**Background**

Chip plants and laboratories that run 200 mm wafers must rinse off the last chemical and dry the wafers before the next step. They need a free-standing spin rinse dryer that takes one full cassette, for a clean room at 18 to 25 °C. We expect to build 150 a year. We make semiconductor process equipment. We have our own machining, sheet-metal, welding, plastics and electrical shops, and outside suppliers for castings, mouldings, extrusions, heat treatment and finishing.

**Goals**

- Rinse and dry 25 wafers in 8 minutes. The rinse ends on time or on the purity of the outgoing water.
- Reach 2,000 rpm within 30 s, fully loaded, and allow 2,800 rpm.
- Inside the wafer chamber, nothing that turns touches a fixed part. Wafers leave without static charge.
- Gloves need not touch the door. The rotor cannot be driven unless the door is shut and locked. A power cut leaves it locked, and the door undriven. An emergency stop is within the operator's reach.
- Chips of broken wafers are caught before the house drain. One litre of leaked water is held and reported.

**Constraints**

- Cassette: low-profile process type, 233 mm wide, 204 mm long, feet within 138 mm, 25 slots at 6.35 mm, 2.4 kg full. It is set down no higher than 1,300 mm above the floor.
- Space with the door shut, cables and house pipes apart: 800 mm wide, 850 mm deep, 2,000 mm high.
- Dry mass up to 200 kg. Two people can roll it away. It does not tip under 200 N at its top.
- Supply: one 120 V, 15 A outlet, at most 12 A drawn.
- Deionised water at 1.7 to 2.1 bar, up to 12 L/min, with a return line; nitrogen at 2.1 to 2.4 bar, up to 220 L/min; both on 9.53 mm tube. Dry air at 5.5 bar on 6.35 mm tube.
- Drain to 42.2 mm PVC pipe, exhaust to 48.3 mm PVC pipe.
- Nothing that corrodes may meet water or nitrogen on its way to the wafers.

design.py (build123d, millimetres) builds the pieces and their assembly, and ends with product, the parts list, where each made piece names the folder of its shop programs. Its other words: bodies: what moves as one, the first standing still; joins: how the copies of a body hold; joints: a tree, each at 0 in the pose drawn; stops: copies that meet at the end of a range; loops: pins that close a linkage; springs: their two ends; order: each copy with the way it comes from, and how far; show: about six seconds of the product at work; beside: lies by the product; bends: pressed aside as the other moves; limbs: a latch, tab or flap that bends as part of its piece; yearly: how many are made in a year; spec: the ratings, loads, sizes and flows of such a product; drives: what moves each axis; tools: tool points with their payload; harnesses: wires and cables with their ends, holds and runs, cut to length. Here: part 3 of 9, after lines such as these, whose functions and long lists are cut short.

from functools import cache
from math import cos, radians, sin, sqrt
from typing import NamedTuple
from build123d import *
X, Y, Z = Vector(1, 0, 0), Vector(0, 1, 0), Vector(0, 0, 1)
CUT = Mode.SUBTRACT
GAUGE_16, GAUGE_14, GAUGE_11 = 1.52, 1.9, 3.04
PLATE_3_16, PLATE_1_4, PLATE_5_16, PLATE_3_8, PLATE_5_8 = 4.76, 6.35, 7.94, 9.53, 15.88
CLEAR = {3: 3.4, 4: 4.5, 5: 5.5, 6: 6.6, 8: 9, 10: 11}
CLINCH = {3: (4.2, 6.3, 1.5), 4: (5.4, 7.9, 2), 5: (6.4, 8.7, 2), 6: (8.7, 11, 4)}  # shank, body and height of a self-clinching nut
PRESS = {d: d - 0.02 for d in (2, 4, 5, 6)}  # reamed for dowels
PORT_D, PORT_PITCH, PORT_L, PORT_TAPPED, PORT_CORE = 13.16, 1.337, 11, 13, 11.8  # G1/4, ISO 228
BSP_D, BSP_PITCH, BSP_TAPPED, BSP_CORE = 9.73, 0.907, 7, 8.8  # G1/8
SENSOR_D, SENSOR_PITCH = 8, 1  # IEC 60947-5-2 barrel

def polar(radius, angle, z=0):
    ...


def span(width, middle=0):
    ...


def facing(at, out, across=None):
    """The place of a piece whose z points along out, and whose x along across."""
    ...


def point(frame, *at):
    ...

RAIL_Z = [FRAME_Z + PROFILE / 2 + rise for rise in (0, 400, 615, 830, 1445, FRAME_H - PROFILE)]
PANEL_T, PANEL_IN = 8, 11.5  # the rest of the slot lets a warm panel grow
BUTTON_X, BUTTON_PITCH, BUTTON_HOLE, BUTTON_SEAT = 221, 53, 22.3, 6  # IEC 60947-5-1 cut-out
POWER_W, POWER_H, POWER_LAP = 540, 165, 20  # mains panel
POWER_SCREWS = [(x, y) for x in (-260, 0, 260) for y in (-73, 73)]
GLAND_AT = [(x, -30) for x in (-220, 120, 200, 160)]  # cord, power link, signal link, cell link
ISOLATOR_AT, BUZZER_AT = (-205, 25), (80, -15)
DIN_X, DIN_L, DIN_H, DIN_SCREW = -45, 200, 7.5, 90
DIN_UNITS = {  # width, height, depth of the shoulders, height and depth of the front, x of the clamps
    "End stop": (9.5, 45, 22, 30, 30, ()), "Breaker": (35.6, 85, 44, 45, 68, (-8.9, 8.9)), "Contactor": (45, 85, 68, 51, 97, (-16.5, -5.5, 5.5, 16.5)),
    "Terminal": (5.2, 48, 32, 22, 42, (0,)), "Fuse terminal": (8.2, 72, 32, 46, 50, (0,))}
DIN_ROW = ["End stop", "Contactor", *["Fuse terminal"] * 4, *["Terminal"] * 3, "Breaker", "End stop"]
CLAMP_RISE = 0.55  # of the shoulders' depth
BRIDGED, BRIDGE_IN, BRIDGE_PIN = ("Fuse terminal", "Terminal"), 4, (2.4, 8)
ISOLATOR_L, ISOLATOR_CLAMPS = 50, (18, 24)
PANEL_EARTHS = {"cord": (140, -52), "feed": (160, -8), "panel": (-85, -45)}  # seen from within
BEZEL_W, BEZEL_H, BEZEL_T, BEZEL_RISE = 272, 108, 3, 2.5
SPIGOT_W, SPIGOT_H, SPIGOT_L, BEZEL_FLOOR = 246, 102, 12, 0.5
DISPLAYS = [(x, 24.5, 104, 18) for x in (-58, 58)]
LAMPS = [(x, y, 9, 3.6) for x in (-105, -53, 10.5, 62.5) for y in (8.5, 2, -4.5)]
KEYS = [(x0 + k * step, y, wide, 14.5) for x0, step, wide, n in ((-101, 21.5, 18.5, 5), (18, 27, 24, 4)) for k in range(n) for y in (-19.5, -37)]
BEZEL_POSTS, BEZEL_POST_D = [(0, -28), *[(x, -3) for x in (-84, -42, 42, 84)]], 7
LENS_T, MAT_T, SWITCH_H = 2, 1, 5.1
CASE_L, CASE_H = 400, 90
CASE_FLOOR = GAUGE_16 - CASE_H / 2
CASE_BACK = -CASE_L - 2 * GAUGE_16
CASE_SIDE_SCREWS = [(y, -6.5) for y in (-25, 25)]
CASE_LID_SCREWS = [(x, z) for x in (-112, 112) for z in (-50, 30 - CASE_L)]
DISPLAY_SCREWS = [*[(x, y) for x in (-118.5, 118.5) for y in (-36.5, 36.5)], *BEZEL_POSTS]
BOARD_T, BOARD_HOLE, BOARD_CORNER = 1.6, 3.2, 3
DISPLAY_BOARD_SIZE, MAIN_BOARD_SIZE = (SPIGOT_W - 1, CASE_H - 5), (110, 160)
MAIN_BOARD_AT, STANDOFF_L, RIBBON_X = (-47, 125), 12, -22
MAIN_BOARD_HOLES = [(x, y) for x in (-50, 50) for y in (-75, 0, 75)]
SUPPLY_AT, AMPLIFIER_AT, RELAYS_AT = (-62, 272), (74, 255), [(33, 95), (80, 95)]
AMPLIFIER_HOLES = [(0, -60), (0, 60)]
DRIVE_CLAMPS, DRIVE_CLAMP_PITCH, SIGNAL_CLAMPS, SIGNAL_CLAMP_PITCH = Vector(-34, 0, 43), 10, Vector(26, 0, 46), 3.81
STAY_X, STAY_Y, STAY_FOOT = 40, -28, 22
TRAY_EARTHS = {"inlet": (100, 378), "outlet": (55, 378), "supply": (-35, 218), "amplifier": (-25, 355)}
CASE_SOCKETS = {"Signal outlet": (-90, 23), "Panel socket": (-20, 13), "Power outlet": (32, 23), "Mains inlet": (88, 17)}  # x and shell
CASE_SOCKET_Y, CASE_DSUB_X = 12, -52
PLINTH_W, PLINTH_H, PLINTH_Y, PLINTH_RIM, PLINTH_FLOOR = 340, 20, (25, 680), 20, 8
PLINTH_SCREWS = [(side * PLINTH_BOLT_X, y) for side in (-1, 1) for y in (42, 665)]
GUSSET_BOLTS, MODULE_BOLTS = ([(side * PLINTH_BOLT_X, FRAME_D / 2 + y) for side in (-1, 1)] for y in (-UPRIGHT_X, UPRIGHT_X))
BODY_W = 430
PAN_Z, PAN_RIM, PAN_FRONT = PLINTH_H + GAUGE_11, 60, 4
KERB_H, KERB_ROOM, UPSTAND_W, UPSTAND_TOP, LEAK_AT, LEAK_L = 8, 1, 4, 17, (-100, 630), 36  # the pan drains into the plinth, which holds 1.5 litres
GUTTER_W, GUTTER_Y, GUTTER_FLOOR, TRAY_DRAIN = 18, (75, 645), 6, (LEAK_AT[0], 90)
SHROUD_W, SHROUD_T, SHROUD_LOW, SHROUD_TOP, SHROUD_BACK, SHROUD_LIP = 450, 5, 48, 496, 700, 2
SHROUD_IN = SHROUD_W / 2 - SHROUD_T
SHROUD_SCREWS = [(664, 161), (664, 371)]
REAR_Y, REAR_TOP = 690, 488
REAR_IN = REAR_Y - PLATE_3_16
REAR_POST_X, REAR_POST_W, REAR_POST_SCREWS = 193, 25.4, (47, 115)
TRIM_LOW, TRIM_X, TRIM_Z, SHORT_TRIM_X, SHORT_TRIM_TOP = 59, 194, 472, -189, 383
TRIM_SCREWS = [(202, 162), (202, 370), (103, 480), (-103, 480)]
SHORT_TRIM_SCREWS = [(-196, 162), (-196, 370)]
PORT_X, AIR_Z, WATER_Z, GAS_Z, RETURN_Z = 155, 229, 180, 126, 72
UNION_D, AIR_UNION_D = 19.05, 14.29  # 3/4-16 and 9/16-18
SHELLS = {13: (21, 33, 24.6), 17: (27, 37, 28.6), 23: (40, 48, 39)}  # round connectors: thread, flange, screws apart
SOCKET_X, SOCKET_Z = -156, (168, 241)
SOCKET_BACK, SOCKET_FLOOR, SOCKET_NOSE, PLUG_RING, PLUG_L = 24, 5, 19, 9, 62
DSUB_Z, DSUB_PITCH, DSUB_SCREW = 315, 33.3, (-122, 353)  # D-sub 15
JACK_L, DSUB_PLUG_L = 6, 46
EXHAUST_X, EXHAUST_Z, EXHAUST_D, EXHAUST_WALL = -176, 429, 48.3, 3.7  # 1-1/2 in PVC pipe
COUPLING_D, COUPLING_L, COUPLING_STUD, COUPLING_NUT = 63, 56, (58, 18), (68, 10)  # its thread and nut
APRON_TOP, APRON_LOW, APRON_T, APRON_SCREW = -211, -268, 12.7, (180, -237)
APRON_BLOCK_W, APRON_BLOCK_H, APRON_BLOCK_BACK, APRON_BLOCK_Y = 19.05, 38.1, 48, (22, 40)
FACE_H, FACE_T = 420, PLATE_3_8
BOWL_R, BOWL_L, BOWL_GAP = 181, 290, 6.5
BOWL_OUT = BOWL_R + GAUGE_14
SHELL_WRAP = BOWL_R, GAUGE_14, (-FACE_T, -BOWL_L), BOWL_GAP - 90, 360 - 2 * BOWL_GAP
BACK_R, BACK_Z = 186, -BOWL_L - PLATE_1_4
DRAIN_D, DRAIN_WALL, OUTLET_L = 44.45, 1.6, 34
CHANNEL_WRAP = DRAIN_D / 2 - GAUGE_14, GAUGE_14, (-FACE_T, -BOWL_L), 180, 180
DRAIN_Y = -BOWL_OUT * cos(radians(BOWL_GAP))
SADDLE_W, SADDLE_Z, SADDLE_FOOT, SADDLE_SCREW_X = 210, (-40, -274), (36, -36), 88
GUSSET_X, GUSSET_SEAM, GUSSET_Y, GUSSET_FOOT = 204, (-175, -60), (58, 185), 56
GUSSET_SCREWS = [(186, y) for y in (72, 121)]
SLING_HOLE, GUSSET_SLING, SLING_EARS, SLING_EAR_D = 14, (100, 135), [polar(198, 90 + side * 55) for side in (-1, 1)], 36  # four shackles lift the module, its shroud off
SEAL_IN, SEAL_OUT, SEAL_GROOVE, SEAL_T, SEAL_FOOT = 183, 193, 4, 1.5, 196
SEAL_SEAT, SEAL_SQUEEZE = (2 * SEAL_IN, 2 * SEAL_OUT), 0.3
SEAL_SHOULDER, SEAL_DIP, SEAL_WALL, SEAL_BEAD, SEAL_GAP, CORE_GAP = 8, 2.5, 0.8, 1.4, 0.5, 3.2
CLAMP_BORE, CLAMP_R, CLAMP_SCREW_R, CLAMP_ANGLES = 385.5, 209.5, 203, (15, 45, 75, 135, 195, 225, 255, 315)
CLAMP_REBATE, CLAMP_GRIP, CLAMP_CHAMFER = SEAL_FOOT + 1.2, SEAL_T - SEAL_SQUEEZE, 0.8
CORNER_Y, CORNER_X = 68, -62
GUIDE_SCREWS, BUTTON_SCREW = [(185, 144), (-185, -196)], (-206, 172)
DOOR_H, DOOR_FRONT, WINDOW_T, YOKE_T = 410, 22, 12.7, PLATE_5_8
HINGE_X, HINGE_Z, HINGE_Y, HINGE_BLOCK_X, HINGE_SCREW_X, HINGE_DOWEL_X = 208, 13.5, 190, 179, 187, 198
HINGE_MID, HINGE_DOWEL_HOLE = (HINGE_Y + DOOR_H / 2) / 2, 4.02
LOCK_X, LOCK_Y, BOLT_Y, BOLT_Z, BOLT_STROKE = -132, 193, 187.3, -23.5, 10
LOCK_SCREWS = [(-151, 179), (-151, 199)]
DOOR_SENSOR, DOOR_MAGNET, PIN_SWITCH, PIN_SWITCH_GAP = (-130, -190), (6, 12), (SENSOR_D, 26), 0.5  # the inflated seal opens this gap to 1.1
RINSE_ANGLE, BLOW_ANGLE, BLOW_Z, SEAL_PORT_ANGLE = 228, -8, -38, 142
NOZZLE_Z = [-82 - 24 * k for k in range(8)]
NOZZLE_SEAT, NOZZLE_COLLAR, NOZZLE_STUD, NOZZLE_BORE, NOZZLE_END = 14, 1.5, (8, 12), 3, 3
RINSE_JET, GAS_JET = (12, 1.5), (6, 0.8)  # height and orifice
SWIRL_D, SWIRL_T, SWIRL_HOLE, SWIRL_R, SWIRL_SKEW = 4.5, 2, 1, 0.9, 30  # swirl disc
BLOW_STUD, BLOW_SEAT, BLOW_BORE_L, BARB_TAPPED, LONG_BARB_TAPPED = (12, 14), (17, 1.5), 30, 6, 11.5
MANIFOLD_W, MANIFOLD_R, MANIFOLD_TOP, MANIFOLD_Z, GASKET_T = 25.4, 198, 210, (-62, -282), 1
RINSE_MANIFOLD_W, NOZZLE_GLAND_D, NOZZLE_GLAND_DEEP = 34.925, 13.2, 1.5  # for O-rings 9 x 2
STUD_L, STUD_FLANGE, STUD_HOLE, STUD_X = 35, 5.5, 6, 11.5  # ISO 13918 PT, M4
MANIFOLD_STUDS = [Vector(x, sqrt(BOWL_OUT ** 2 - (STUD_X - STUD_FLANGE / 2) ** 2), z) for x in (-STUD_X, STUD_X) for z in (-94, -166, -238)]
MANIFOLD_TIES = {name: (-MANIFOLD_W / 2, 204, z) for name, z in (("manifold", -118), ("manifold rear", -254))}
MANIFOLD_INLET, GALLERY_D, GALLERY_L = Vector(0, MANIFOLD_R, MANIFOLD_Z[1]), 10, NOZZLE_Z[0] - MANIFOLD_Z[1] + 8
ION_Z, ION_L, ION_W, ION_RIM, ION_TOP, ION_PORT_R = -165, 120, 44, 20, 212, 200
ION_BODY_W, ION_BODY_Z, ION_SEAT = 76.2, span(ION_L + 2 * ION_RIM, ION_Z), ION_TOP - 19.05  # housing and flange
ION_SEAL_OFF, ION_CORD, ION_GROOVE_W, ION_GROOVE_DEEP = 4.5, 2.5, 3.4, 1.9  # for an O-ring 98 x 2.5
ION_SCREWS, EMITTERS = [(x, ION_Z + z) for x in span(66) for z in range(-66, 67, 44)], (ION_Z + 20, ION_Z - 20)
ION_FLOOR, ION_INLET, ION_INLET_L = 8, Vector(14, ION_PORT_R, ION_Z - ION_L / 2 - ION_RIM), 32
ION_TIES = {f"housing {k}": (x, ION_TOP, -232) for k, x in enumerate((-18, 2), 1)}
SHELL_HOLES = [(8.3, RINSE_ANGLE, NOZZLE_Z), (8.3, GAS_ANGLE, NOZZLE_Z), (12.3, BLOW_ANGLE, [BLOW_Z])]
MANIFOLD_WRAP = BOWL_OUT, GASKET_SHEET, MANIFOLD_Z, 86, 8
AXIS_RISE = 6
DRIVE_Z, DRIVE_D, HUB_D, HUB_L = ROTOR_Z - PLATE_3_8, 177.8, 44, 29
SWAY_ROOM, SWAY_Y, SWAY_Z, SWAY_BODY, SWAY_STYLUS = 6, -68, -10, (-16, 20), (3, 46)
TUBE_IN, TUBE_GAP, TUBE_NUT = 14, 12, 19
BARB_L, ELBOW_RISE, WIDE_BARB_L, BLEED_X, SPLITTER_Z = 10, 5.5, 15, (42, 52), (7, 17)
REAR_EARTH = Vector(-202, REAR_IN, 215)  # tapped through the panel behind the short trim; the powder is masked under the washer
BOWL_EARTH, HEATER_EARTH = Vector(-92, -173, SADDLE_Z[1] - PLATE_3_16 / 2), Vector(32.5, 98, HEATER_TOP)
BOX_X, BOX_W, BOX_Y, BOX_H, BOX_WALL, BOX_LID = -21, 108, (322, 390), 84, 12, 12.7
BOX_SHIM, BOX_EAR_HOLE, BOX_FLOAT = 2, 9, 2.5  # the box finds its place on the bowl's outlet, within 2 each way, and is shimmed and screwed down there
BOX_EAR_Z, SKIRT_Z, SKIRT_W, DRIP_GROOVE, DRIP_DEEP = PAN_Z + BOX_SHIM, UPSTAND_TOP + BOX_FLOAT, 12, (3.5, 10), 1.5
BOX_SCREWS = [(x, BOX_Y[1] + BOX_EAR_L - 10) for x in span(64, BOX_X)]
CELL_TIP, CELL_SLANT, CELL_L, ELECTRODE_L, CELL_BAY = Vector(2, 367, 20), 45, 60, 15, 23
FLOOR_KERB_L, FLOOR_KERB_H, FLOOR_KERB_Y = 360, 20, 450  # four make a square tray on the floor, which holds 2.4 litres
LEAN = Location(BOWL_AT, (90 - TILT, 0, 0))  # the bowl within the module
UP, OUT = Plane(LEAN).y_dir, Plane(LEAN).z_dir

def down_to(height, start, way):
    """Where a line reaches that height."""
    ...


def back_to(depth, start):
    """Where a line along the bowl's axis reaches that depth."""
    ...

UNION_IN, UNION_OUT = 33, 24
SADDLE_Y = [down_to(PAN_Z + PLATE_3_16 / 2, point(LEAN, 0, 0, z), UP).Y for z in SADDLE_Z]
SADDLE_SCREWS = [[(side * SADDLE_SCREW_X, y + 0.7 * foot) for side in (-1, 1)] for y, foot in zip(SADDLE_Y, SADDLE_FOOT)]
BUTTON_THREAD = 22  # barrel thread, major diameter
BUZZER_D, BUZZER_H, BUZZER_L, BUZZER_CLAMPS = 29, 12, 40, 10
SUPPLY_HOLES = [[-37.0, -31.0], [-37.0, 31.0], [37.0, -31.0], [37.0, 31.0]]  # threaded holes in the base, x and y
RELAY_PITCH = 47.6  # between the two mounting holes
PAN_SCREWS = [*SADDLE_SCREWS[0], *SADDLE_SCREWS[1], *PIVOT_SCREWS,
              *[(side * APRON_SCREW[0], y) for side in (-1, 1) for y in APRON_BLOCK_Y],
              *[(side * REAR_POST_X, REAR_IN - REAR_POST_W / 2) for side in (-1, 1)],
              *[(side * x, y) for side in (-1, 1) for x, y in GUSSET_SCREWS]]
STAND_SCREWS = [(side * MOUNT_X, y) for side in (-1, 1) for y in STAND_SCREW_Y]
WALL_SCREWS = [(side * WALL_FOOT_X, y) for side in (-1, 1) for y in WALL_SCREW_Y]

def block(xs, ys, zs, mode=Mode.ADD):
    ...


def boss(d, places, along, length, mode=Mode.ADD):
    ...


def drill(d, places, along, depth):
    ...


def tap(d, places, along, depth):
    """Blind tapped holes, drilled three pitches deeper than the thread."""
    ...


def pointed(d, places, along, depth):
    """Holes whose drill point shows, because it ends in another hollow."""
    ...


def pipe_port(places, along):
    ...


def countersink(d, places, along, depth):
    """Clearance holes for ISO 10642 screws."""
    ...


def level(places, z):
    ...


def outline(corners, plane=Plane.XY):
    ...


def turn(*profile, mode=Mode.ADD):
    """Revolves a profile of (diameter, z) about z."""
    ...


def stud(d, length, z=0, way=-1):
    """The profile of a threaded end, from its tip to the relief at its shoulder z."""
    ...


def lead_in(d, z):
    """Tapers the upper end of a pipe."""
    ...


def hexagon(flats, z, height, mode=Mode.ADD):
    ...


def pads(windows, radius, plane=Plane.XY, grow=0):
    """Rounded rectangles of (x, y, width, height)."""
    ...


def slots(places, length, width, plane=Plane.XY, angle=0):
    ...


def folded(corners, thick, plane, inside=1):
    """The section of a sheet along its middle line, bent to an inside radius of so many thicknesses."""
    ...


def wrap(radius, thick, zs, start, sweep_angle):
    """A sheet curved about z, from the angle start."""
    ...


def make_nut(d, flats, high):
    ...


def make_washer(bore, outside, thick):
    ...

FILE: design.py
def make_floor_kerb():
    """Four, welded to the floor round a square, hold what trap and pipes leak."""
    outer, inner = (FLOOR_KERB_L + PANEL_T) / 2, (FLOOR_KERB_L - PANEL_T) / 2
    with BuildPart() as kerb:
        block((-outer, inner), (-outer, -inner), (0, FLOOR_KERB_H))
    return kerb.part


# ================================================================ mains panel
def make_power_panel():
    with BuildPart() as panel:
        extrude(pads([(0, 0, POWER_W, POWER_H)], 4), -GAUGE_11)
        drill(CLEAR[4], POWER_SCREWS, -Z, GAUGE_11)
        drill(20.3, GLAND_AT, -Z, GAUGE_11)
        drill(BUTTON_HOLE, [ISOLATOR_AT, BUZZER_AT], -Z, GAUGE_11)
        drill(CLINCH[4][0], [*[(x, 0) for x in span(2 * DIN_SCREW, DIN_X)], *[(-x, y) for x, y in PANEL_EARTHS.values()]], -Z, GAUGE_11)
        extrude(slots([(x, y) for x in (-90, -30, 30) for y in (-54, -45, 45, 54)], 50, 4), -GAUGE_11, mode=CUT)
    return panel.part


def make_din_rail():  # EN 60715 top hat, 35 x 7.5
    half = [(13.5, 0), (13.5, DIN_H - 1), (17.5, DIN_H - 1), (17.5, DIN_H), (12.5, DIN_H), (12.5, 1)]
    with BuildPart() as rail:
        extrude(outline([*half, *[(-y, z) for y, z in half[::-1]]], Plane.YZ), DIN_L / 2, both=True)
        drill(CLEAR[4], [(-DIN_SCREW, 0), (DIN_SCREW, 0)], Z, 1)
    return rail.part


def din_unit(name):
    """A device that hooks over the rail's flanges, whose face lies on z = 0."""
    wide, high, shoulder, nose, deep, clamps = DIN_UNITS[name]
    mouth = min(wide - 1.2, 7)
    with BuildPart() as unit:
        block(span(wide), span(high), (-5.5, shoulder))
        block(span(wide), span(nose), (0, deep))
        block(span(wide), span(35), (-1, 0), CUT)
        block(span(wide), span(34), (-5.5, 0), CUT)
        if name == "Breaker":
            block(span(wide - 6), (3, 10), (deep, deep + 8))
        if name in BRIDGED:
            drill(BRIDGE_PIN[0], [(0, BRIDGE_IN - nose / 2, deep)], -Z, BRIDGE_PIN[1])
        for x in clamps:
            for side in (-1, 1):
                drill(mouth, [(x, side * high / 2, CLAMP_RISE * shoulder)], Y * -side, 3)
                drill(mouth, [(x, side * (high + nose) / 4, shoulder)], -Z, 4)
    return unit.part


def make_bridge(name):
    """A comb that joins the feeding side of a row of terminals, in the frame of the first."""
    wide, _, _, nose, deep, _ = DIN_UNITS[name]
    pins = [Vector(k * wide, BRIDGE_IN - nose / 2, deep) for k in range(DIN_ROW.count(name))]
    with BuildPart() as bridge:
        block((-2, pins[-1].X + 2), span(3.4, pins[0].Y), (deep, deep + 3))
        boss(BRIDGE_PIN[0] + 0.02, pins, -Z, BRIDGE_PIN[1])
    return bridge.part


def make_isolator():
    with BuildPart() as isolator:
        extrude(pads([(0, 0, 48, 48)], 4), 7)
        boss(22, [(0, 0, 0)], -Z, 14)
        drill(8.1, [(0, 0, 7)], -Z, 18)
        drill(12.1, [(0, 0, -7.9)], -Z, 3)
    return isolator.part


def make_isolator_knob():
    with BuildPart() as knob:
        turn((0, -10), (12, -10), (12, -8), (8, -8), (8, 7.1), (32, 7.1), (30, 13), (0, 13))
        extrude(slots([(0, 0)], 40, 9, Plane.XY.offset(10)), 18)
    return knob.part


def make_isolator_block():
    with BuildPart() as contacts:
        extrude(pads([(0, 0, 44, 44)], 6, Plane.XY.offset(-GAUGE_11)), -ISOLATOR_L)
        drill(22, [(0, 0, 0)], -Z, 16)
        drill(6, [(x, y, -GAUGE_11 - ISOLATOR_L) for x in span(ISOLATOR_CLAMPS[0]) for y in span(ISOLATOR_CLAMPS[1])], Z, 3)
    return contacts.part


def make_buzzer():
    with BuildPart() as buzzer:
        turn((0, -BUZZER_L), (20, -BUZZER_L), (20, -16), (BUTTON_THREAD, -16), (BUTTON_THREAD, 0), (BUZZER_D, 0), (BUZZER_D, BUZZER_H - 2), (BUZZER_D - 4, BUZZER_H), (0, BUZZER_H))
        drill(2, [polar(7, 60 * k, BUZZER_H) for k in range(6)], -Z, 3)
        drill(4, [(x, 0, -BUZZER_L) for x in span(BUZZER_CLAMPS)], Z, 3)
    return buzzer.part


def grommet(hole, bore, rim, panel):
    with BuildPart() as ring:
        turn((bore, 2), (rim, 2), (rim, 0), (hole, 0), (hole, -panel), (rim, -panel), (rim, -panel - 2), (bore, -panel - 2))
        ends = ring.edges().filter_by(GeomType.CIRCLE).group_by(Axis.Z)
        fillet(ends[0] + ends[-1], 0.8)
    return ring.part


def make_gland(cable):
    with BuildPart() as gland:
        hexagon(24, 0, 5)
        turn((0, -10), (20, -10), (20, 8), (24, 8), (24, 20), (17, 26), (0, 26))
        drill(13, [(0, 0, -10)], Z, 20)
        drill(cable, [(0, 0, -10)], Z, 36)
    return gland.part


def make_cord_plug():
    """NEMA 5-15P; the cord leaves along z."""
    with BuildPart() as plug:
        extrude(pads([(0, 0, 26, 27)], 7, Plane.XY.offset(-46)), 22)
        turn((0, -24), (20, -24), (14, -16), (12, 0), (0, 0))
        for x in span(12.7):
            block(span(1.5, x), span(6.35, 5.2), (-46, -63.5))
        boss(4.75, [(0, -6.7, -46)], -Z, 20.6)
    return plug.part


# ================================================================ controller: z out of the panel's face
def make_bezel():
    with BuildPart() as bezel:
        extrude(pads([(0, 0, BEZEL_W, BEZEL_H)], 2), BEZEL_T)
        extrude(pads([(0, 0, SPIGOT_W, SPIGOT_H)], 2), -SPIGOT_L)
        extrude(pads([(0, -4, 230, 87)], 4, Plane.XY.offset(BEZEL_FLOOR)), -SPIGOT_L - BEZEL_FLOOR, mode=CUT)
        boss(BEZEL_POST_D, level(BEZEL_POSTS, -SPIGOT_L), Z, SPIGOT_L + BEZEL_FLOOR)
        extrude(pads(DISPLAYS + LAMPS + KEYS, 1.6), BEZEL_T, mode=CUT)
        tap(3, level(DISPLAY_SCREWS, -SPIGOT_L), Z, 8)
        for side in (-1, 1):
            drill(3, [(side * SPIGOT_W / 2, y, z) for y, z in CASE_SIDE_SCREWS], X * -side, 9)
    return bezel.part


def make_display_lens():
    seat = Plane.XY.offset(BEZEL_FLOOR)
    with BuildPart() as lens:
        extrude(pads([(0, 14.5, 228, 47)], 4, seat), -LENS_T)
        drill(BEZEL_POST_D + 0.5, level(BEZEL_POSTS[1:], BEZEL_FLOOR), -Z, LENS_T)
        extrude(pads(DISPLAYS + LAMPS, 1.6, seat, -0.1), BEZEL_T - BEZEL_FLOOR)
    return lens.part


def make_key_mat():
    seat, under = Plane.XY.offset(BEZEL_FLOOR), BEZEL_FLOOR - MAT_T
    with BuildPart() as mat:
        extrude(pads([(0, -28.5, 228, 37)], 4, seat), -MAT_T)
        extrude(pads(KEYS, 1.6, seat, -0.4), BEZEL_T)
        boss(5, level(KEYS, under), -Z, under + SPIGOT_L - SWITCH_H - 0.1)  # pips on the switches
        drill(BEZEL_POST_D + 0.5, level(BEZEL_POSTS[:1], under), Z, MAT_T)
    return mat.part


def bare_board(size, holes):
    with BuildPart() as board:
        extrude(pads([(0, 0, *size)], BOARD_CORNER), BOARD_T)
        drill(BOARD_HOLE, holes, Z, BOARD_T)
    return board.part


def make_display_board():
    return bare_board(DISPLAY_BOARD_SIZE, DISPLAY_SCREWS)


def make_main_board():
    return bare_board(MAIN_BOARD_SIZE, MAIN_BOARD_HOLES)


def about(middle, places):
    return [(middle[0] + x, middle[1] + y) for x, y in places]


def relay_holes():
    return [(x, y + side * RELAY_PITCH / 2) for x, y in RELAYS_AT for side in (-1, 1)]


def flange_holes(shell):
    return [(x, y) for x in span(SHELLS[shell][2]) for y in span(SHELLS[shell][2])]


def case_socket_screws():
    return [at for x, shell in CASE_SOCKETS.values() for at in level(about((x, CASE_SOCKET_Y), flange_holes(shell)), CASE_BACK)]


def clinch_seats():
    """Where the tray's M3 nuts stand: for lid, stay, D-sub, amplifier and relays."""
    rear = [*[(x, STAY_Y) for x in (-STAY_X, STAY_X)], *[(CASE_DSUB_X, y) for y in span(DSUB_PITCH, CASE_SOCKET_Y)]]
    return [*[facing((x, CASE_H / 2 - 2 * GAUGE_16, z), -Y) for x, z in CASE_LID_SCREWS], *[facing(at, Z) for at in level(rear, CASE_BACK + GAUGE_16)],
            *[facing((x, -CASE_H / 2, -back), -Y) for x, back in about(AMPLIFIER_AT, AMPLIFIER_HOLES) + relay_holes()]]


def make_controller_tray():
    t = GAUGE_16
    side, floor, top = (SPIGOT_W + t) / 2, CASE_FLOOR - t / 2, CASE_H / 2 - 1.5 * t
    with BuildPart() as tray:
        extrude(folded([(20 - side, top), (-side, top), (-side, floor), (side, floor), (side, top), (side - 20, top)], t, Plane.XY.offset(-1)), CASE_L - 1, dir=-Z)
        for edge in (-1, 1):  # only the sides reach forward beside the bezel
            block(span(BEZEL_W), (edge * 36, edge * BEZEL_H), (0, -SPIGOT_L - BOARD_T - 1), CUT)
        extrude(folded([(floor, -CASE_L), (floor, CASE_BACK + t / 2), (top, CASE_BACK + t / 2)], t, Plane.YZ), side - 4, both=True)
        extrude(slots([(-15, -190 - 12 * k) for k in range(10)], 30, 4, Plane.YZ), BEZEL_W, both=True, mode=CUT)
        drill(CLEAR[3], [(-BEZEL_W / 2, y, z) for y, z in CASE_SIDE_SCREWS], X, BEZEL_W)
        for seat in clinch_seats():
            drill(CLINCH[3][0], [seat.position], -Plane(seat).z_dir, t)
        for x, shell in CASE_SOCKETS.values():
            drill(SHELLS[shell][0] + 0.5, [(x, CASE_SOCKET_Y, CASE_BACK)], Z, t)
        drill(CLEAR[3], case_socket_screws(), Z, t)
        extrude(pads([(CASE_DSUB_X, CASE_SOCKET_Y, 9, 25.6)], 2.5, Plane.XY.offset(CASE_BACK)), t, mode=CUT)
        for d, holes in ((CLEAR[3], about(SUPPLY_AT, SUPPLY_HOLES)), (CLINCH[3][0], about(MAIN_BOARD_AT, MAIN_BOARD_HOLES)), (CLINCH[4][0], TRAY_EARTHS.values())):
            drill(d, [(x, CASE_FLOOR, -back) for x, back in holes], -Y, t)
    return tray.part


def make_controller_lid():
    with BuildPart() as lid:
        block(span(SPIGOT_W), (SPIGOT_L + 0.2, -CASE_BACK), (0, GAUGE_16))
        drill(CLEAR[3], [(x, -z) for x, z in CASE_LID_SCREWS], Z, GAUGE_16)
        extrude(slots([(x, 205 + 14 * k) for x in (-60, 60) for k in range(8)], 70, 4), GAUGE_16, mode=CUT)
    return lid.part


def make_controller_stay():
    high = (RAIL_Z[5] - RAIL_Z[4] - PANEL_T) / 2 + BEZEL_RISE + STAY_Y
    with BuildPart() as stay:
        extrude(folded([(STAY_FOOT + 10, GAUGE_14 / 2), (GAUGE_14 / 2, GAUGE_14 / 2), (GAUGE_14 / 2, high + 10)], GAUGE_14, Plane.YZ), STAY_X + 12, both=True)
        drill(CLEAR[4], [(x, STAY_FOOT) for x in (-STAY_X, STAY_X)], Z, GAUGE_14)
        drill(CLEAR[3], [(x, 0, high) for x in (-STAY_X, STAY_X)], Y, GAUGE_14)
    return stay.part


def make_amplifier():
    with BuildPart() as amplifier:
        block(span(76), span(130), (0, 3))
        block(span(76), span(110), (3, 38))
        for x in range(-14, 20, 8):  # cooling fins
            block(span(2, x), span(110), (38, 50))
        block((-34, -22), span(60), (38, 48))
        drill(4.5, [DRIVE_CLAMPS + Y * DRIVE_CLAMP_PITCH * (k - 2.5) for k in range(6)], X, 3)
        block((22, 30), span(42), (38, 46))
        drill(2.4, [SIGNAL_CLAMPS + Y * SIGNAL_CLAMP_PITCH * (k - 4.5) for k in range(10)], -Z, 3)
        drill(CLEAR[3], AMPLIFIER_HOLES, Z, 3)
    return amplifier.part


def make_jack_post():
    with BuildPart() as post:
        hexagon(5, 0, JACK_L)
        boss(3, [(0, 0, 0)], -Z, 5)
        drill(3, [(0, 0, JACK_L)], -Z, JACK_L - 1)
    return post.part

# ================================================================ module housing: z from the bearers' top
def make_plinth():
    middle, length = sum(PLINTH_Y) / 2, PLINTH_Y[1] - PLINTH_Y[0]
    with BuildPart() as plinth:
        extrude(pads([(0, middle, PLINTH_W, length)], 4), PLINTH_H)
        extrude(pads([(0, middle, PLINTH_W - 2 * PLINTH_RIM, length - 2 * PLINTH_RIM)], 10, Plane.XY.offset(PLINTH_FLOOR)), PLINTH_H, mode=CUT)  # drip tray
        extrude(drain_opening(UPSTAND_W), UPSTAND_TOP)
        extrude(drain_opening(), PLINTH_H, mode=CUT)
        extrude(slots([(TRAY_DRAIN[0], sum(GUTTER_Y) / 2)], GUTTER_Y[1] - GUTTER_Y[0], GUTTER_W, Plane.XY.offset(GUTTER_FLOOR), 90), PLINTH_H, mode=CUT)
        drill(PORT_D, [TRAY_DRAIN], Z, GUTTER_FLOOR)
        drill(CLEAR[6], GUSSET_BOLTS + MODULE_BOLTS, Z, PLINTH_H)
        countersink(5, PLINTH_SCREWS, Z, PLINTH_H)
    return plinth.part


def drain_footprint(grow=0, z=0):
    return pads([(BOX_X + CELL_BAY / 2, sum(BOX_Y) / 2, BOX_W + CELL_BAY, BOX_Y[1] - BOX_Y[0])], 4, Plane.XY.offset(z), grow)


def drain_opening(wider=0):
    return drain_footprint(BOX_FLOAT + wider)


def make_tray_plug():
    """Reached from behind the access cover, it empties the drip tray."""
    with BuildPart() as plug:
        turn((0, -GUTTER_FLOOR), (PORT_D, -GUTTER_FLOOR), (PORT_D, 0), (20, 0), (20, 2), (0, 2))
        hexagon(17, 2, 6)
    return plug.part


def make_pan():
    side, floor = (BODY_W - GAUGE_11) / 2, PLINTH_H + GAUGE_11 / 2
    with BuildPart() as pan:
        extrude(folded([(-side, PAN_RIM), (-side, floor), (side, floor), (side, PAN_RIM)], GAUGE_11, Plane.XZ.offset(-PAN_FRONT)), REAR_IN - PAN_FRONT, dir=Y)
        extrude(drain_opening(SKIRT_W), PAN_Z, mode=CUT)
        for d, holes in ((CLEAR[6], PAN_SCREWS + GUSSET_BOLTS + MODULE_BOLTS), (CLEAR[8], [*STAND_SCREWS, LEAK_AT]), (CLINCH[5][0], PLINTH_SCREWS + WALL_SCREWS + BOX_SCREWS)):
            drill(d, holes, Z, PAN_Z)
    return pan.part


def make_pan_kerb():
    """Fused to each end of the pan along their outer edges, and dressed flush."""
    with BuildPart() as kerb:
        block(span(BODY_W - 2 * GAUGE_11), (0, KERB_H), (0, GAUGE_11))
        fillet(kerb.edges().filter_by(Axis.Z).group_by(Axis.Y)[0], GAUGE_11)
    return kerb.part


def make_shroud():
    side, top = (SHROUD_W - SHROUD_T) / 2, SHROUD_TOP - SHROUD_T / 2
    lip = point(LEAN, 0, 0, SHROUD_LIP)
    low, high = (down_to(z, lip, UP) for z in (SHROUD_LOW, SHROUD_TOP - 2 * SHROUD_T))
    with BuildPart() as shroud:
        extrude(folded([(-side, SHROUD_LOW), (-side, top), (side, top), (side, SHROUD_LOW)], SHROUD_T, Plane.XZ), SHROUD_BACK, dir=Y)
        extrude(outline([(0, low.Z), (low.Y, low.Z), (high.Y, high.Z), (high.Y, SHROUD_TOP), (0, SHROUD_TOP)], Plane.YZ), SHROUD_W, both=True, mode=CUT)
        for way in (X, -X):
            countersink(4, [way * SHROUD_W / 2 + (0, y, z) for y, z in SHROUD_SCREWS], -way, SHROUD_T)
    return shroud.part


def make_apron():
    with BuildPart() as apron:
        extrude(pads([(0, (APRON_TOP + APRON_LOW) / 2, BODY_W, APRON_TOP - APRON_LOW)], 3), -APRON_T)
        chamfer(apron.edges().group_by(Axis.Z)[-1], 1)
        countersink(6, [(side * APRON_SCREW[0], APRON_SCREW[1]) for side in (-1, 1)], -Z, APRON_T)
    return apron.part


def make_apron_block():
    seat = point(LEAN, 0, APRON_SCREW[1], DOOR_FRONT - APRON_T)
    low, high = down_to(PAN_Z, seat, UP), down_to(PAN_Z + APRON_BLOCK_H, seat, UP)
    with BuildPart() as post:
        extrude(outline([(low.Y, low.Z), (APRON_BLOCK_BACK, low.Z), (APRON_BLOCK_BACK, high.Z), (high.Y, high.Z)], Plane.YZ), APRON_BLOCK_W / 2, both=True)
        block(span(APRON_BLOCK_W), (low.Y, PAN_FRONT + GAUGE_11 + KERB_ROOM), (PAN_Z, PAN_Z + KERB_H + KERB_ROOM), CUT)
        tap(6, [seat], -OUT, 14)
        tap(6, [(0, y, PAN_Z) for y in APRON_BLOCK_Y], Z, 11)
    return post.part


def make_rear_post():
    with BuildPart() as post:
        block(span(REAR_POST_W), span(REAR_POST_W), (0, 110))
        block(span(REAR_POST_W), (REAR_POST_W / 2 - GAUGE_11 - KERB_ROOM, REAR_POST_W / 2), (0, KERB_H + KERB_ROOM), CUT)
        tap(6, [(0, 0, 0)], Z, 11)
        tap(5, [(0, REAR_POST_W / 2, z - PAN_Z) for z in REAR_POST_SCREWS], -Y, 13)
    return post.part


def on_rear(places, y=REAR_Y):
    return [Vector(x, y, z) for x, z in places]


def socket_screws():
    return [at for middle in SOCKET_Z for at in about((SOCKET_X, middle), flange_holes(23))]


def rear_screws():
    return [(side * REAR_POST_X, z) for side in (-1, 1) for z in REAR_POST_SCREWS]


def make_rear_panel():
    with BuildPart() as panel:
        block(span(BODY_W), (REAR_IN, REAR_Y), (PLINTH_H, REAR_TOP))
        for d, holes in ((UNION_D + 0.25, [(PORT_X, z) for z in (WATER_Z, GAS_Z, RETURN_Z)]), (AIR_UNION_D + 0.2, [(PORT_X, AIR_Z)]),
                         (SHELLS[23][0] + 0.5, [(SOCKET_X, z) for z in SOCKET_Z]), (CLEAR[3], socket_screws()), (CLEAR[4], [DSUB_SCREW]),
                         (COUPLING_STUD[0] + 0.3, [(EXHAUST_X, EXHAUST_Z)]), (4, [*TRIM_SCREWS, *SHORT_TRIM_SCREWS, (REAR_EARTH.X, REAR_EARTH.Z)])):
            drill(d, on_rear(holes), -Y, PLATE_3_16)
        extrude(slots([(SOCKET_X, DSUB_Z)], 49, 20, Plane.XZ.offset(-REAR_Y)), PLATE_3_16, mode=CUT)
        countersink(5, on_rear(rear_screws()), -Y, PLATE_3_16)
    return panel.part


def trim_angle(side, inner, top):
    x, y = side * (SHROUD_IN - GAUGE_14 / 2), REAR_Y + GAUGE_14 / 2
    extrude(folded([(inner, y), (x, y), (x, SHROUD_SCREWS[0][0] - 12)], GAUGE_14, Plane.XY.offset(TRIM_LOW)), top - TRIM_LOW, dir=Z)
    drill(CLINCH[4][0], [(side * SHROUD_IN, y, z) for y, z in SHROUD_SCREWS], X * -side, GAUGE_14)


def make_long_trim():
    top = SHROUD_TOP - SHROUD_T
    with BuildPart() as trim:
        trim_angle(1, TRIM_X, top - 6)
        extrude(pads([(0, (TRIM_Z + top) / 2, BODY_W, top - TRIM_Z)], 3, Plane.XZ.offset(-REAR_Y)), -GAUGE_14)
        fillet(trim.edges().filter_by(Axis.Y).group_by(Axis.Z)[0].sort_by(Axis.X)[0], 8)
        drill(CLEAR[4], on_rear(TRIM_SCREWS), Y, GAUGE_14)
    return trim.part


def make_short_trim():
    with BuildPart() as trim:
        trim_angle(-1, SHORT_TRIM_X, SHORT_TRIM_TOP)
        fillet(trim.edges().filter_by(Axis.Y).group_by(Axis.Z)[0].sort_by(Axis.X)[-1], 8)
        drill(CLEAR[4], on_rear(SHORT_TRIM_SCREWS), Y, GAUGE_14)
    return trim.part


def make_shroud_guide():
    with BuildPart() as guide:
        block((-10, SHROUD_IN - GUIDE_SCREWS[0][0]), span(20), (-PLATE_5_8, 0))
        chamfer(guide.edges().filter_by(Axis.Z).group_by(Axis.X)[-1], 4)
        drill(6, [(0, 0, 0)], -Z, PLATE_5_8)
    return guide.part


def make_shroud_spacer():
    return make_washer(6, 2 * (SHROUD_IN + BUTTON_SCREW[0]), 16)


def bulkhead_union(thread, flats, tube):
    with BuildPart() as union:
        boss(thread, [(0, 0, -UNION_IN)], Z, UNION_IN + 10)
        hexagon(flats, 0, 5)
        with Locations((0, 0, 8)):
            add(make_nut(tube, flats, UNION_OUT - 10))
        boss(0.75 * flats, [(0, 0, 10)], Z, UNION_OUT - 10)
        drill(tube - 3.18, [(0, 0, -UNION_IN)], Z, UNION_IN + UNION_OUT)
        drill(tube, [(0, 0, -UNION_IN)], Z, TUBE_IN)
        drill(tube, [(0, 0, UNION_OUT)], -Z, TUBE_IN)
    return union.part


def contacts(shell, pins, pin_d, z, way, sleeves):
    """From the floor at z: bare pins, or an insert with a sleeve for each."""
    if sleeves:
        boss(SHELLS[shell][0] - 6, [(0, 0, z)], way, SOCKET_NOSE - SOCKET_FLOOR)
    boss(pin_d, level(pins, z + 3 * way.Z * sleeves), way, 10 + sleeves, CUT if sleeves else Mode.ADD)


def round_socket(shell, pins, pin_d, sleeves=False):
    """The side that is live has the sleeves."""
    d, flange, _ = SHELLS[shell]
    with BuildPart() as socket:
        extrude(pads([(0, 0, flange, flange)], 4), -4)
        turn((0, -SOCKET_BACK), (d - 6, -SOCKET_BACK), (d - 6, 0), (d, 0), (d, SOCKET_NOSE), (d - 6, SOCKET_NOSE), (d - 6, SOCKET_FLOOR), (0, SOCKET_FLOOR))
        contacts(shell, pins, pin_d, SOCKET_FLOOR, Z, sleeves)
        drill(3, flange_holes(shell), -Z, 4)
    return socket.part


def round_plug(shell, pins, pin_d, sleeves=True):
    """With its fluted coupling ring and cable clamp, in its socket's frame."""
    d = SHELLS[shell][0]
    with BuildPart() as plug:
        turn((0, SOCKET_NOSE), (d, SOCKET_NOSE), (d, PLUG_RING), (d + 6, PLUG_RING), (d + 6, 27), (d + 4, 28), (d - 4, 28), (d - 4, 42), (15, 52), (15, PLUG_L), (0, PLUG_L))
        drill(3, [polar(d / 2 + 3.5, 30 * k, PLUG_RING) for k in range(12)], Z, 20)
        block(span(24), span(8), (PLUG_L - 8, PLUG_L - 1))
        contacts(shell, pins, pin_d, SOCKET_NOSE, -Z, sleeves)
    return plug.part


def make_cell_socket():
    with BuildPart() as socket:
        extrude(pads([(0, 0, 39.1, 12.5)], 1.5), 1)
        extrude(pads([(0, 0, 25, 8)], 2.5, Plane.XY.offset(-8)), 15)
        drill(3.1, [(x, 0) for x in span(DSUB_PITCH)], Z, 1)
        drill(1, [(1.385 * k, 1.42 if k % 2 else -1.42, 7) for k in range(-7, 8)], -Z, 4)
    return socket.part


def make_cell_plug():
    """A hooded D-sub 15 with two thumbscrews, in its socket's frame."""
    seat = 1 + JACK_L
    with BuildPart() as plug:
        extrude(pads([(0, 0, 39.4, 15)], 2, Plane.XY.offset(seat)), 8)
        extrude(outline([(-13, seat), (13, seat), (13, 30), (6, DSUB_PLUG_L), (-6, DSUB_PLUG_L), (-13, 30)], Plane.XZ), 7.5, both=True)
        extrude(pads([(0, 0, 25, 8)], 2.5, Plane.XY.offset(seat), 0.6), -5)
        extrude(pads([(0, 0, 25, 8)], 2.5, Plane.XY.offset(seat), 0.1), -5, mode=CUT)
        boss(3, [(x, 0, seat) for x in span(DSUB_PITCH)], -Z, 4)
        boss(5.5, [(x, 0, seat) for x in span(DSUB_PITCH)], Z, 30)
    return plug.part


def make_socket_plate():
    with BuildPart() as plate:
        extrude(pads([(-8, 16, 72, 62)], 3), -GAUGE_14)
        extrude(pads([(0, 0, 26, 9)], 2.5), -GAUGE_14, mode=CUT)
        drill(CLINCH[3][0], [(x, 0) for x in span(DSUB_PITCH)], -Z, GAUGE_14)
        drill(CLINCH[4][0], [(SOCKET_X - DSUB_SCREW[0], DSUB_SCREW[1] - DSUB_Z)], -Z, GAUGE_14)
    return plate.part


# ================================================================ bowl: z out of the face plate
def clamp_screws():
    return [polar(CLAMP_SCREW_R, angle) for angle in CLAMP_ANGLES]


def lock_slot():
    return slots([(LOCK_X, LOCK_Y)], 24, 13)


def make_face_plate():
    port, (inner, outer) = polar((SEAL_IN + SEAL_OUT) / 2, SEAL_PORT_ANGLE, -FACE_T), SEAL_SEAT
    with BuildPart() as plate:
        extrude(pads([(0, 0, BODY_W, FACE_H)], 3), -FACE_T)
        drill(2 * BOWL_R, [(0, 0, 0)], -Z, FACE_T)
        turn((inner, 0), (outer, 0), (outer, -SEAL_GROOVE), (inner, -SEAL_GROOVE), mode=CUT)
        extrude(lock_slot(), -FACE_T, mode=CUT)
        extrude(pads([(172, -FACE_H / 2, 54, FACE_H - DOOR_H)], 3), -FACE_T, mode=CUT)  # way for the door link
        drill(5, [port], Z, FACE_T)
        drill(4, clamp_screws(), -Z, FACE_T)
        drill(5, [(HINGE_SCREW_X, side * HINGE_MID) for side in (-1, 1)], -Z, FACE_T)
        drill(PRESS[4], [(HINGE_DOWEL_X, side * HINGE_MID) for side in (-1, 1)], -Z, FACE_T)
        drill(4, LOCK_SCREWS, -Z, FACE_T)
        drill(SENSOR_D, [DOOR_SENSOR], -Z, FACE_T)
        countersink(6, [*GUIDE_SCREWS, BUTTON_SCREW], -Z, FACE_T)
    return plate.part


def ion_slot(radius, grow=0):
    return slots([(0, -ION_Z)], ION_L + 2 * grow, ION_W + 2 * grow, Plane((0, radius, 0), X, Y), 90)


def make_bowl_shell():
    with BuildPart() as shell:
        wrap(*SHELL_WRAP)
        for d, angle, zs in SHELL_HOLES:
            drill(d, [polar(BOWL_R - 2, angle, z) for z in zs], polar(1, angle), 6)
        extrude(ion_slot(BOWL_R - 4), 8, mode=CUT)
    return shell.part


def make_bowl_back():
    with BuildPart() as back:
        with BuildSketch():
            Circle(BACK_R)
            with Locations((0, DRAIN_Y)):
                Circle(DRAIN_D / 2 + 5)
            with Locations(*SLING_EARS):
                Circle(SLING_EAR_D / 2)
        extrude(amount=PLATE_1_4)
        drill(HUB_D + 2 * SWAY_ROOM, [(0, AXIS_RISE)], Z, PLATE_1_4)
        drill(SLING_HOLE, SLING_EARS, Z, PLATE_1_4)
        drill(DRAIN_D - 2 * DRAIN_WALL, [(0, DRAIN_Y)], Z, PLATE_1_4)
    return back.part


def make_drain_channel():
    with BuildPart() as channel:
        wrap(*CHANNEL_WRAP)
    return channel.part


def make_drain_outlet():
    with BuildPart() as outlet:
        add(make_washer(DRAIN_D - 2 * DRAIN_WALL, DRAIN_D, OUTLET_L))
        lead_in(DRAIN_D, OUTLET_L)
    return outlet.part


def saddle(which):
    floor, top = PAN_Z + PLATE_3_16 / 2, point(LEAN, 0, -154, SADDLE_Z[which])
    with BuildPart() as plate:
        extrude(folded([(SADDLE_Y[which] + SADDLE_FOOT[which], floor), (SADDLE_Y[which], floor), (top.Y, top.Z)], PLATE_3_16, Plane.YZ), SADDLE_W / 2, both=True)
        drill(2 * BOWL_OUT, [point(LEAN, 0, 0, 0)], -OUT, BOWL_L)
        drill(DRAIN_D + 1, [point(LEAN, 0, DRAIN_Y, 0)], -OUT, BOWL_L)
        drill(CLINCH[6][0], level(SADDLE_SCREWS[which], PAN_Z), Z, PLATE_3_16)
        if which:
            drill(CLINCH[4][0], [point(LEAN, BOWL_EARTH)], OUT, PLATE_3_16)
    return plate.part


def make_front_saddle():
    return saddle(0)


def make_rear_saddle():
    return saddle(1)


@cache
def make_right_gusset():
    """Takes the door's weight, and its push on the stop, from the face plate to the plinth and the front bearer."""
    t, (front, rear) = PLATE_1_4, GUSSET_Y
    web, floor, knee = GUSSET_X + t / 2, PAN_Z + t / 2, PAN_Z + 22
    low, high, heel = (point(LEAN, 0, y, -FACE_T - back) for y, back in ((GUSSET_SEAM[0], 0), (GUSSET_SEAM[1], 0), (GUSSET_SEAM[1], 15)))
    with BuildPart() as gusset:
        extrude(outline([(front, knee), (rear, knee), (rear, PAN_RIM), (heel.Y, heel.Z), (high.Y, high.Z), (low.Y, low.Z), (front, back_to(front, low).Z)],
                        Plane.YZ.offset(GUSSET_X)), t, dir=X)
        fillet(gusset.edges().filter_by(Axis.X).sort_by_distance(back_to(front, low) + X * web)[0], 6)
        extrude(folded([(web, knee), (web, floor), (GUSSET_X - GUSSET_FOOT, floor)], t, Plane.XZ.offset(-front), inside=2), rear - front, dir=Y)
        drill(6, level(GUSSET_SCREWS, PAN_Z), Z, t)
        drill(CLEAR[6], level(GUSSET_BOLTS[1:], PAN_Z), Z, t)
        drill(SLING_HOLE, [(GUSSET_X, *GUSSET_SLING)], X, t)
    return gusset.part


def make_left_gusset():
    with BuildPart() as gusset:
        mirror(make_right_gusset(), Plane.YZ)
    return gusset.part


def make_door_seal():
    """55 Shore. Slack, its bead clears the window; 0.2 bar turns the dished webs outward, with 2.3 mm of stroke, and presses it on with about 100 N in all."""
    middle, half, crown, dip = (SEAL_IN + SEAL_OUT) / 2, (SEAL_OUT - SEAL_IN) / 2, DOOR_FRONT - WINDOW_T - SEAL_GAP, SEAL_SHOULDER - SEAL_DIP
    bead, hollow = SEAL_BEAD / 2, half - SEAL_T
    web = SEAL_WALL * sqrt(1 + (SEAL_DIP / (hollow - bead)) ** 2)
    side = [(bead, crown), (bead, dip), (hollow, SEAL_SHOULDER), (hollow + SEAL_WALL, SEAL_SHOULDER), (hollow + SEAL_WALL, SEAL_T), (half, SEAL_T), (half, -SEAL_GROOVE),
            (hollow, -SEAL_GROOVE), (hollow, SEAL_SHOULDER - web), (bead, dip - web)]
    profile = outline([*[(middle + x, z) for x, z in side], *[(middle - x, z) for x, z in side[::-1]]])
    with BuildPart() as seal:
        with BuildSketch(Plane.XZ):
            add(profile)
            with Locations((SEAL_OUT, 0)):
                Rectangle(SEAL_FOOT - SEAL_OUT, SEAL_T, align=Align.MIN)
        revolve(axis=Axis.Z)
    return seal.part


def make_seal_core():
    """Squeezes both legs of the seal against the groove's walls; the air comes in through its gap."""
    leg = SEAL_T - SEAL_SQUEEZE
    with BuildPart() as core:
        with BuildSketch():
            Circle(SEAL_OUT - leg)
            Circle(SEAL_IN + leg, mode=CUT)
            Rectangle(SEAL_OUT, CORE_GAP, align=(Align.MIN, Align.CENTER), mode=CUT)
        extrude(amount=GAUGE_11)
    return core.part


def make_clamp_ring():
    inner, outer, rebate = CLAMP_BORE, 2 * CLAMP_R, 2 * CLAMP_REBATE
    with BuildPart() as ring:
        turn((rebate, 0), (outer, 0), (outer, PLATE_3_16), (inner, PLATE_3_16), (inner, CLAMP_GRIP), (rebate, CLAMP_GRIP))
        chamfer(ring.edges().filter_by(GeomType.CIRCLE).group_by(Axis.Z)[-1], CLAMP_CHAMFER)
        countersink(4, level(clamp_screws(), PLATE_3_16), -Z, PLATE_3_16)
    return ring.part


def corner_blank(side):
    block((-BODY_W / 2, CORNER_X), (side * CORNER_Y, side * FACE_H / 2), (0, GAUGE_16))
    drill(2 * CLAMP_R + 1, [(0, 0, 0)], Z, GAUGE_16)


def make_upper_corner_plate():
    with BuildPart() as plate:
        corner_blank(1)
        block(span(2 * BODY_W), (FACE_H / 2 - 0.5, FACE_H), (0, GAUGE_16), CUT)
        extrude(lock_slot(), GAUGE_16, mode=CUT)
        drill(14, [BUTTON_SCREW], Z, GAUGE_16)
    return plate.part


def make_lower_corner_plate():
    with BuildPart() as plate:
        corner_blank(-1)
        drill(14, GUIDE_SCREWS[1:], Z, GAUGE_16)
        drill(8.4, [DOOR_SENSOR], Z, GAUGE_16)
    return plate.part


def manifold_bar(wide, seat):
    block(span(wide), (BOWL_R, MANIFOLD_TOP), MANIFOLD_Z)
    drill(2 * seat, [(0, 0, 0)], -Z, BOWL_L)
    drill(GALLERY_D, [MANIFOLD_INLET], Z, GALLERY_L)
    pipe_port([MANIFOLD_INLET], Z)
    drill(8, [(0, BOWL_R, z) for z in NOZZLE_Z], Y, MANIFOLD_R - BOWL_R)


def make_manifold():
    """Six studs hold it on the shell, over an O-ring at each nozzle, so the plastic nozzles clamp nothing."""
    with BuildPart() as manifold:
        manifold_bar(RINSE_MANIFOLD_W, BOWL_OUT)
        drill(NOZZLE_GLAND_D, [(0, BOWL_OUT + NOZZLE_GLAND_DEEP, z) for z in NOZZLE_Z], -Y, 2 * NOZZLE_GLAND_DEEP)
        drill(STUD_HOLE, [(at.X, BOWL_R, at.Z) for at in MANIFOLD_STUDS], Y, MANIFOLD_TOP - BOWL_R)
    return manifold.part


def make_weld_stud():
    with BuildPart() as weld_stud:
        turn((0, 0), (STUD_FLANGE, 0), (STUD_FLANGE, 1), (4, 1), (4, STUD_L - 0.4), (3.2, STUD_L), (0, STUD_L))
    return weld_stud.part


def make_gas_manifold():
    with BuildPart() as manifold:
        manifold_bar(MANIFOLD_W, BOWL_OUT + GASKET_T)
        tap(3, MANIFOLD_TIES.values(), X, 5.5)
    return manifold.part


def make_manifold_gasket():
    with BuildPart() as gasket:
        wrap(*MANIFOLD_WRAP)
        drill(8, [(0, BOWL_R, z) for z in NOZZLE_Z], Y, 6)
    return gasket.part


def nozzle(high, orifice, swirl=False):
    stem = NOZZLE_STUD[1]
    with BuildPart() as jet:
        turn(*stud(*NOZZLE_STUD), (NOZZLE_SEAT, 0), (NOZZLE_SEAT, NOZZLE_COLLAR), (10, NOZZLE_COLLAR), (10, high - 1.5), (7, high), (0, high))
        hexagon(12, NOZZLE_COLLAR, high / 2 - 0.5)
        pointed(NOZZLE_BORE, [(0, 0, -stem)], Z, stem + high - NOZZLE_END)
        drill(orifice, [(0, 0, high)], -Z, NOZZLE_END)
        if swirl:
            drill(SWIRL_D, [(0, 0, -stem)], Z, SWIRL_T)
    return jet.part


def make_rinse_nozzle():
    """A cone of about 45 degrees, 1.1 L/min at 2 bar, which covers two pitches at the wafers however the nozzle is turned."""
    return nozzle(*RINSE_JET, swirl=True)


def swirl_holes():
    """Where each hole leaves the disc, and the way back through it."""
    return [(Vector(side * SWIRL_R, 0, SWIRL_T), Vector(0, side * sin(radians(SWIRL_SKEW)), -cos(radians(SWIRL_SKEW)))) for side in (-1, 1)]


def make_swirl_disc():
    """Pressed into the nozzle's inlet, where the water keeps it on its seat."""
    with BuildPart() as disc:
        turn((0, 0), (SWIRL_D + 0.06, 0), (SWIRL_D + 0.06, SWIRL_T - 0.6), (SWIRL_D - 0.5, SWIRL_T), (0, SWIRL_T))
        for mouth, way in swirl_holes():
            drill(SWIRL_HOLE, [mouth - way], way, 2 * SWIRL_T)
    return disc.part


def make_gas_nozzle():
    return nozzle(*GAS_JET)


def make_door_nozzle():
    inlet = [(0, 0, -BLOW_STUD[1])]
    with BuildPart() as jet:
        turn(*stud(*BLOW_STUD), (BLOW_SEAT[0], 0), BLOW_SEAT, (22, BLOW_SEAT[1]), (22, 3), (15, 5), (15, 18), (12, 21), (0, 21))
        drill(5, inlet, Z, BARB_TAPPED)
        pointed(4.2, inlet, Z, BLOW_BORE_L)
        drill(1, [(0, 0, 13)], X, 8)
    return jet.part


def make_ioniser_flange():
    """Welded round the shell's opening, it gives the housing a flat seat and blind threads in steel."""
    with BuildPart() as flange:
        block(span(ION_BODY_W), (ION_SEAT - PLATE_5_8, ION_SEAT), ION_BODY_Z)
        drill(2 * BOWL_OUT, [(0, 0, 0)], -Z, BOWL_L)
        extrude(ion_slot(ION_SEAT), -PLATE_5_8, mode=CUT)
        tap(4, [(x, ION_SEAT, z) for x, z in ION_SCREWS], -Y, 7)
    return flange.part


def make_ioniser_housing():
    inner, outer = span(ION_GROOVE_W, ION_SEAL_OFF)
    with BuildPart() as housing:
        block(span(ION_BODY_W), (ION_SEAT, ION_TOP), ION_BODY_Z)
        extrude(ion_slot(ION_SEAT, outer), ION_GROOVE_DEEP, mode=CUT)
        extrude(ion_slot(ION_SEAT, inner), ION_GROOVE_DEEP)
        extrude(ion_slot(ION_TOP - ION_FLOOR), -30, mode=CUT)
        drill(CLEAR[4], [(x, ION_TOP, z) for x, z in ION_SCREWS], -Y, ION_TOP - ION_SEAT)
        drill(8, [(0, ION_TOP, z) for z in EMITTERS], -Y, ION_FLOOR)
        drill(5, [ION_INLET], Z, LONG_BARB_TAPPED)
        drill(4.2, [ION_INLET], Z, ION_INLET_L)
        tap(3, ION_TIES.values(), -Y, 6)
    return housing.part


def make_ioniser_seal():
    """An O-ring as it lies in the housing's groove."""
    path = ion_slot(ION_SEAT + ION_GROOVE_DEEP / 2, ION_SEAL_OFF).wire()
    with BuildPart() as seal:
        with BuildSketch(Plane(path @ 0, z_dir=path % 0)):
            Circle(ION_CORD / 2)
        sweep(path=path)
    return seal.part


def make_emitter():
    with BuildPart() as emitter:
        turn((0, -24), (1.5, -20), (1.5, -8), (8, -8), (8, 0), (13, 0), (13, 4), (9, 4), (9, 14), (0, 14))
    return emitter.part


def make_blanket():
    with BuildPart() as blanket:
        wrap(BOWL_OUT, 1.5, (-70, -260), -30, 105)
    return blanket.part


def make_barb(thread):
    with BuildPart() as barb:
        turn((0, -thread), (5, -thread), (5, 0), (3, 0), (3, 7), (3.6, 7), (2.6, BARB_L), (0, BARB_L))
        hexagon(7, 0, 3)
        drill(1.8, [(0, 0, -thread)], Z, thread + BARB_L)
    return barb.part


def make_elbow_barb():
    with BuildPart() as barb:
        boss(5, [(0, 0, 0)], -Z, 4)
        hexagon(7, 0, ELBOW_RISE + 3)
        boss(3, [(0, 0, ELBOW_RISE)], X, BARB_L)
        drill(2, [(0, 0, -4)], Z, ELBOW_RISE + 5.5)
        drill(1.8, [(0, 0, ELBOW_RISE)], X, BARB_L)
    return barb.part


def wide_barb(bore):
    with BuildPart() as barb:
        turn((0, -4.5), (BSP_D, -4.5), (BSP_D, 0), (bore + 0.5, 0), (bore + 0.5, 11), (bore + 1.1, 11), (bore, WIDE_BARB_L), (0, WIDE_BARB_L))
        hexagon(13, 0, 5)
        drill(bore - 1, [(0, 0, -4.5)], Z, WIDE_BARB_L + 4.5)
    return barb.part
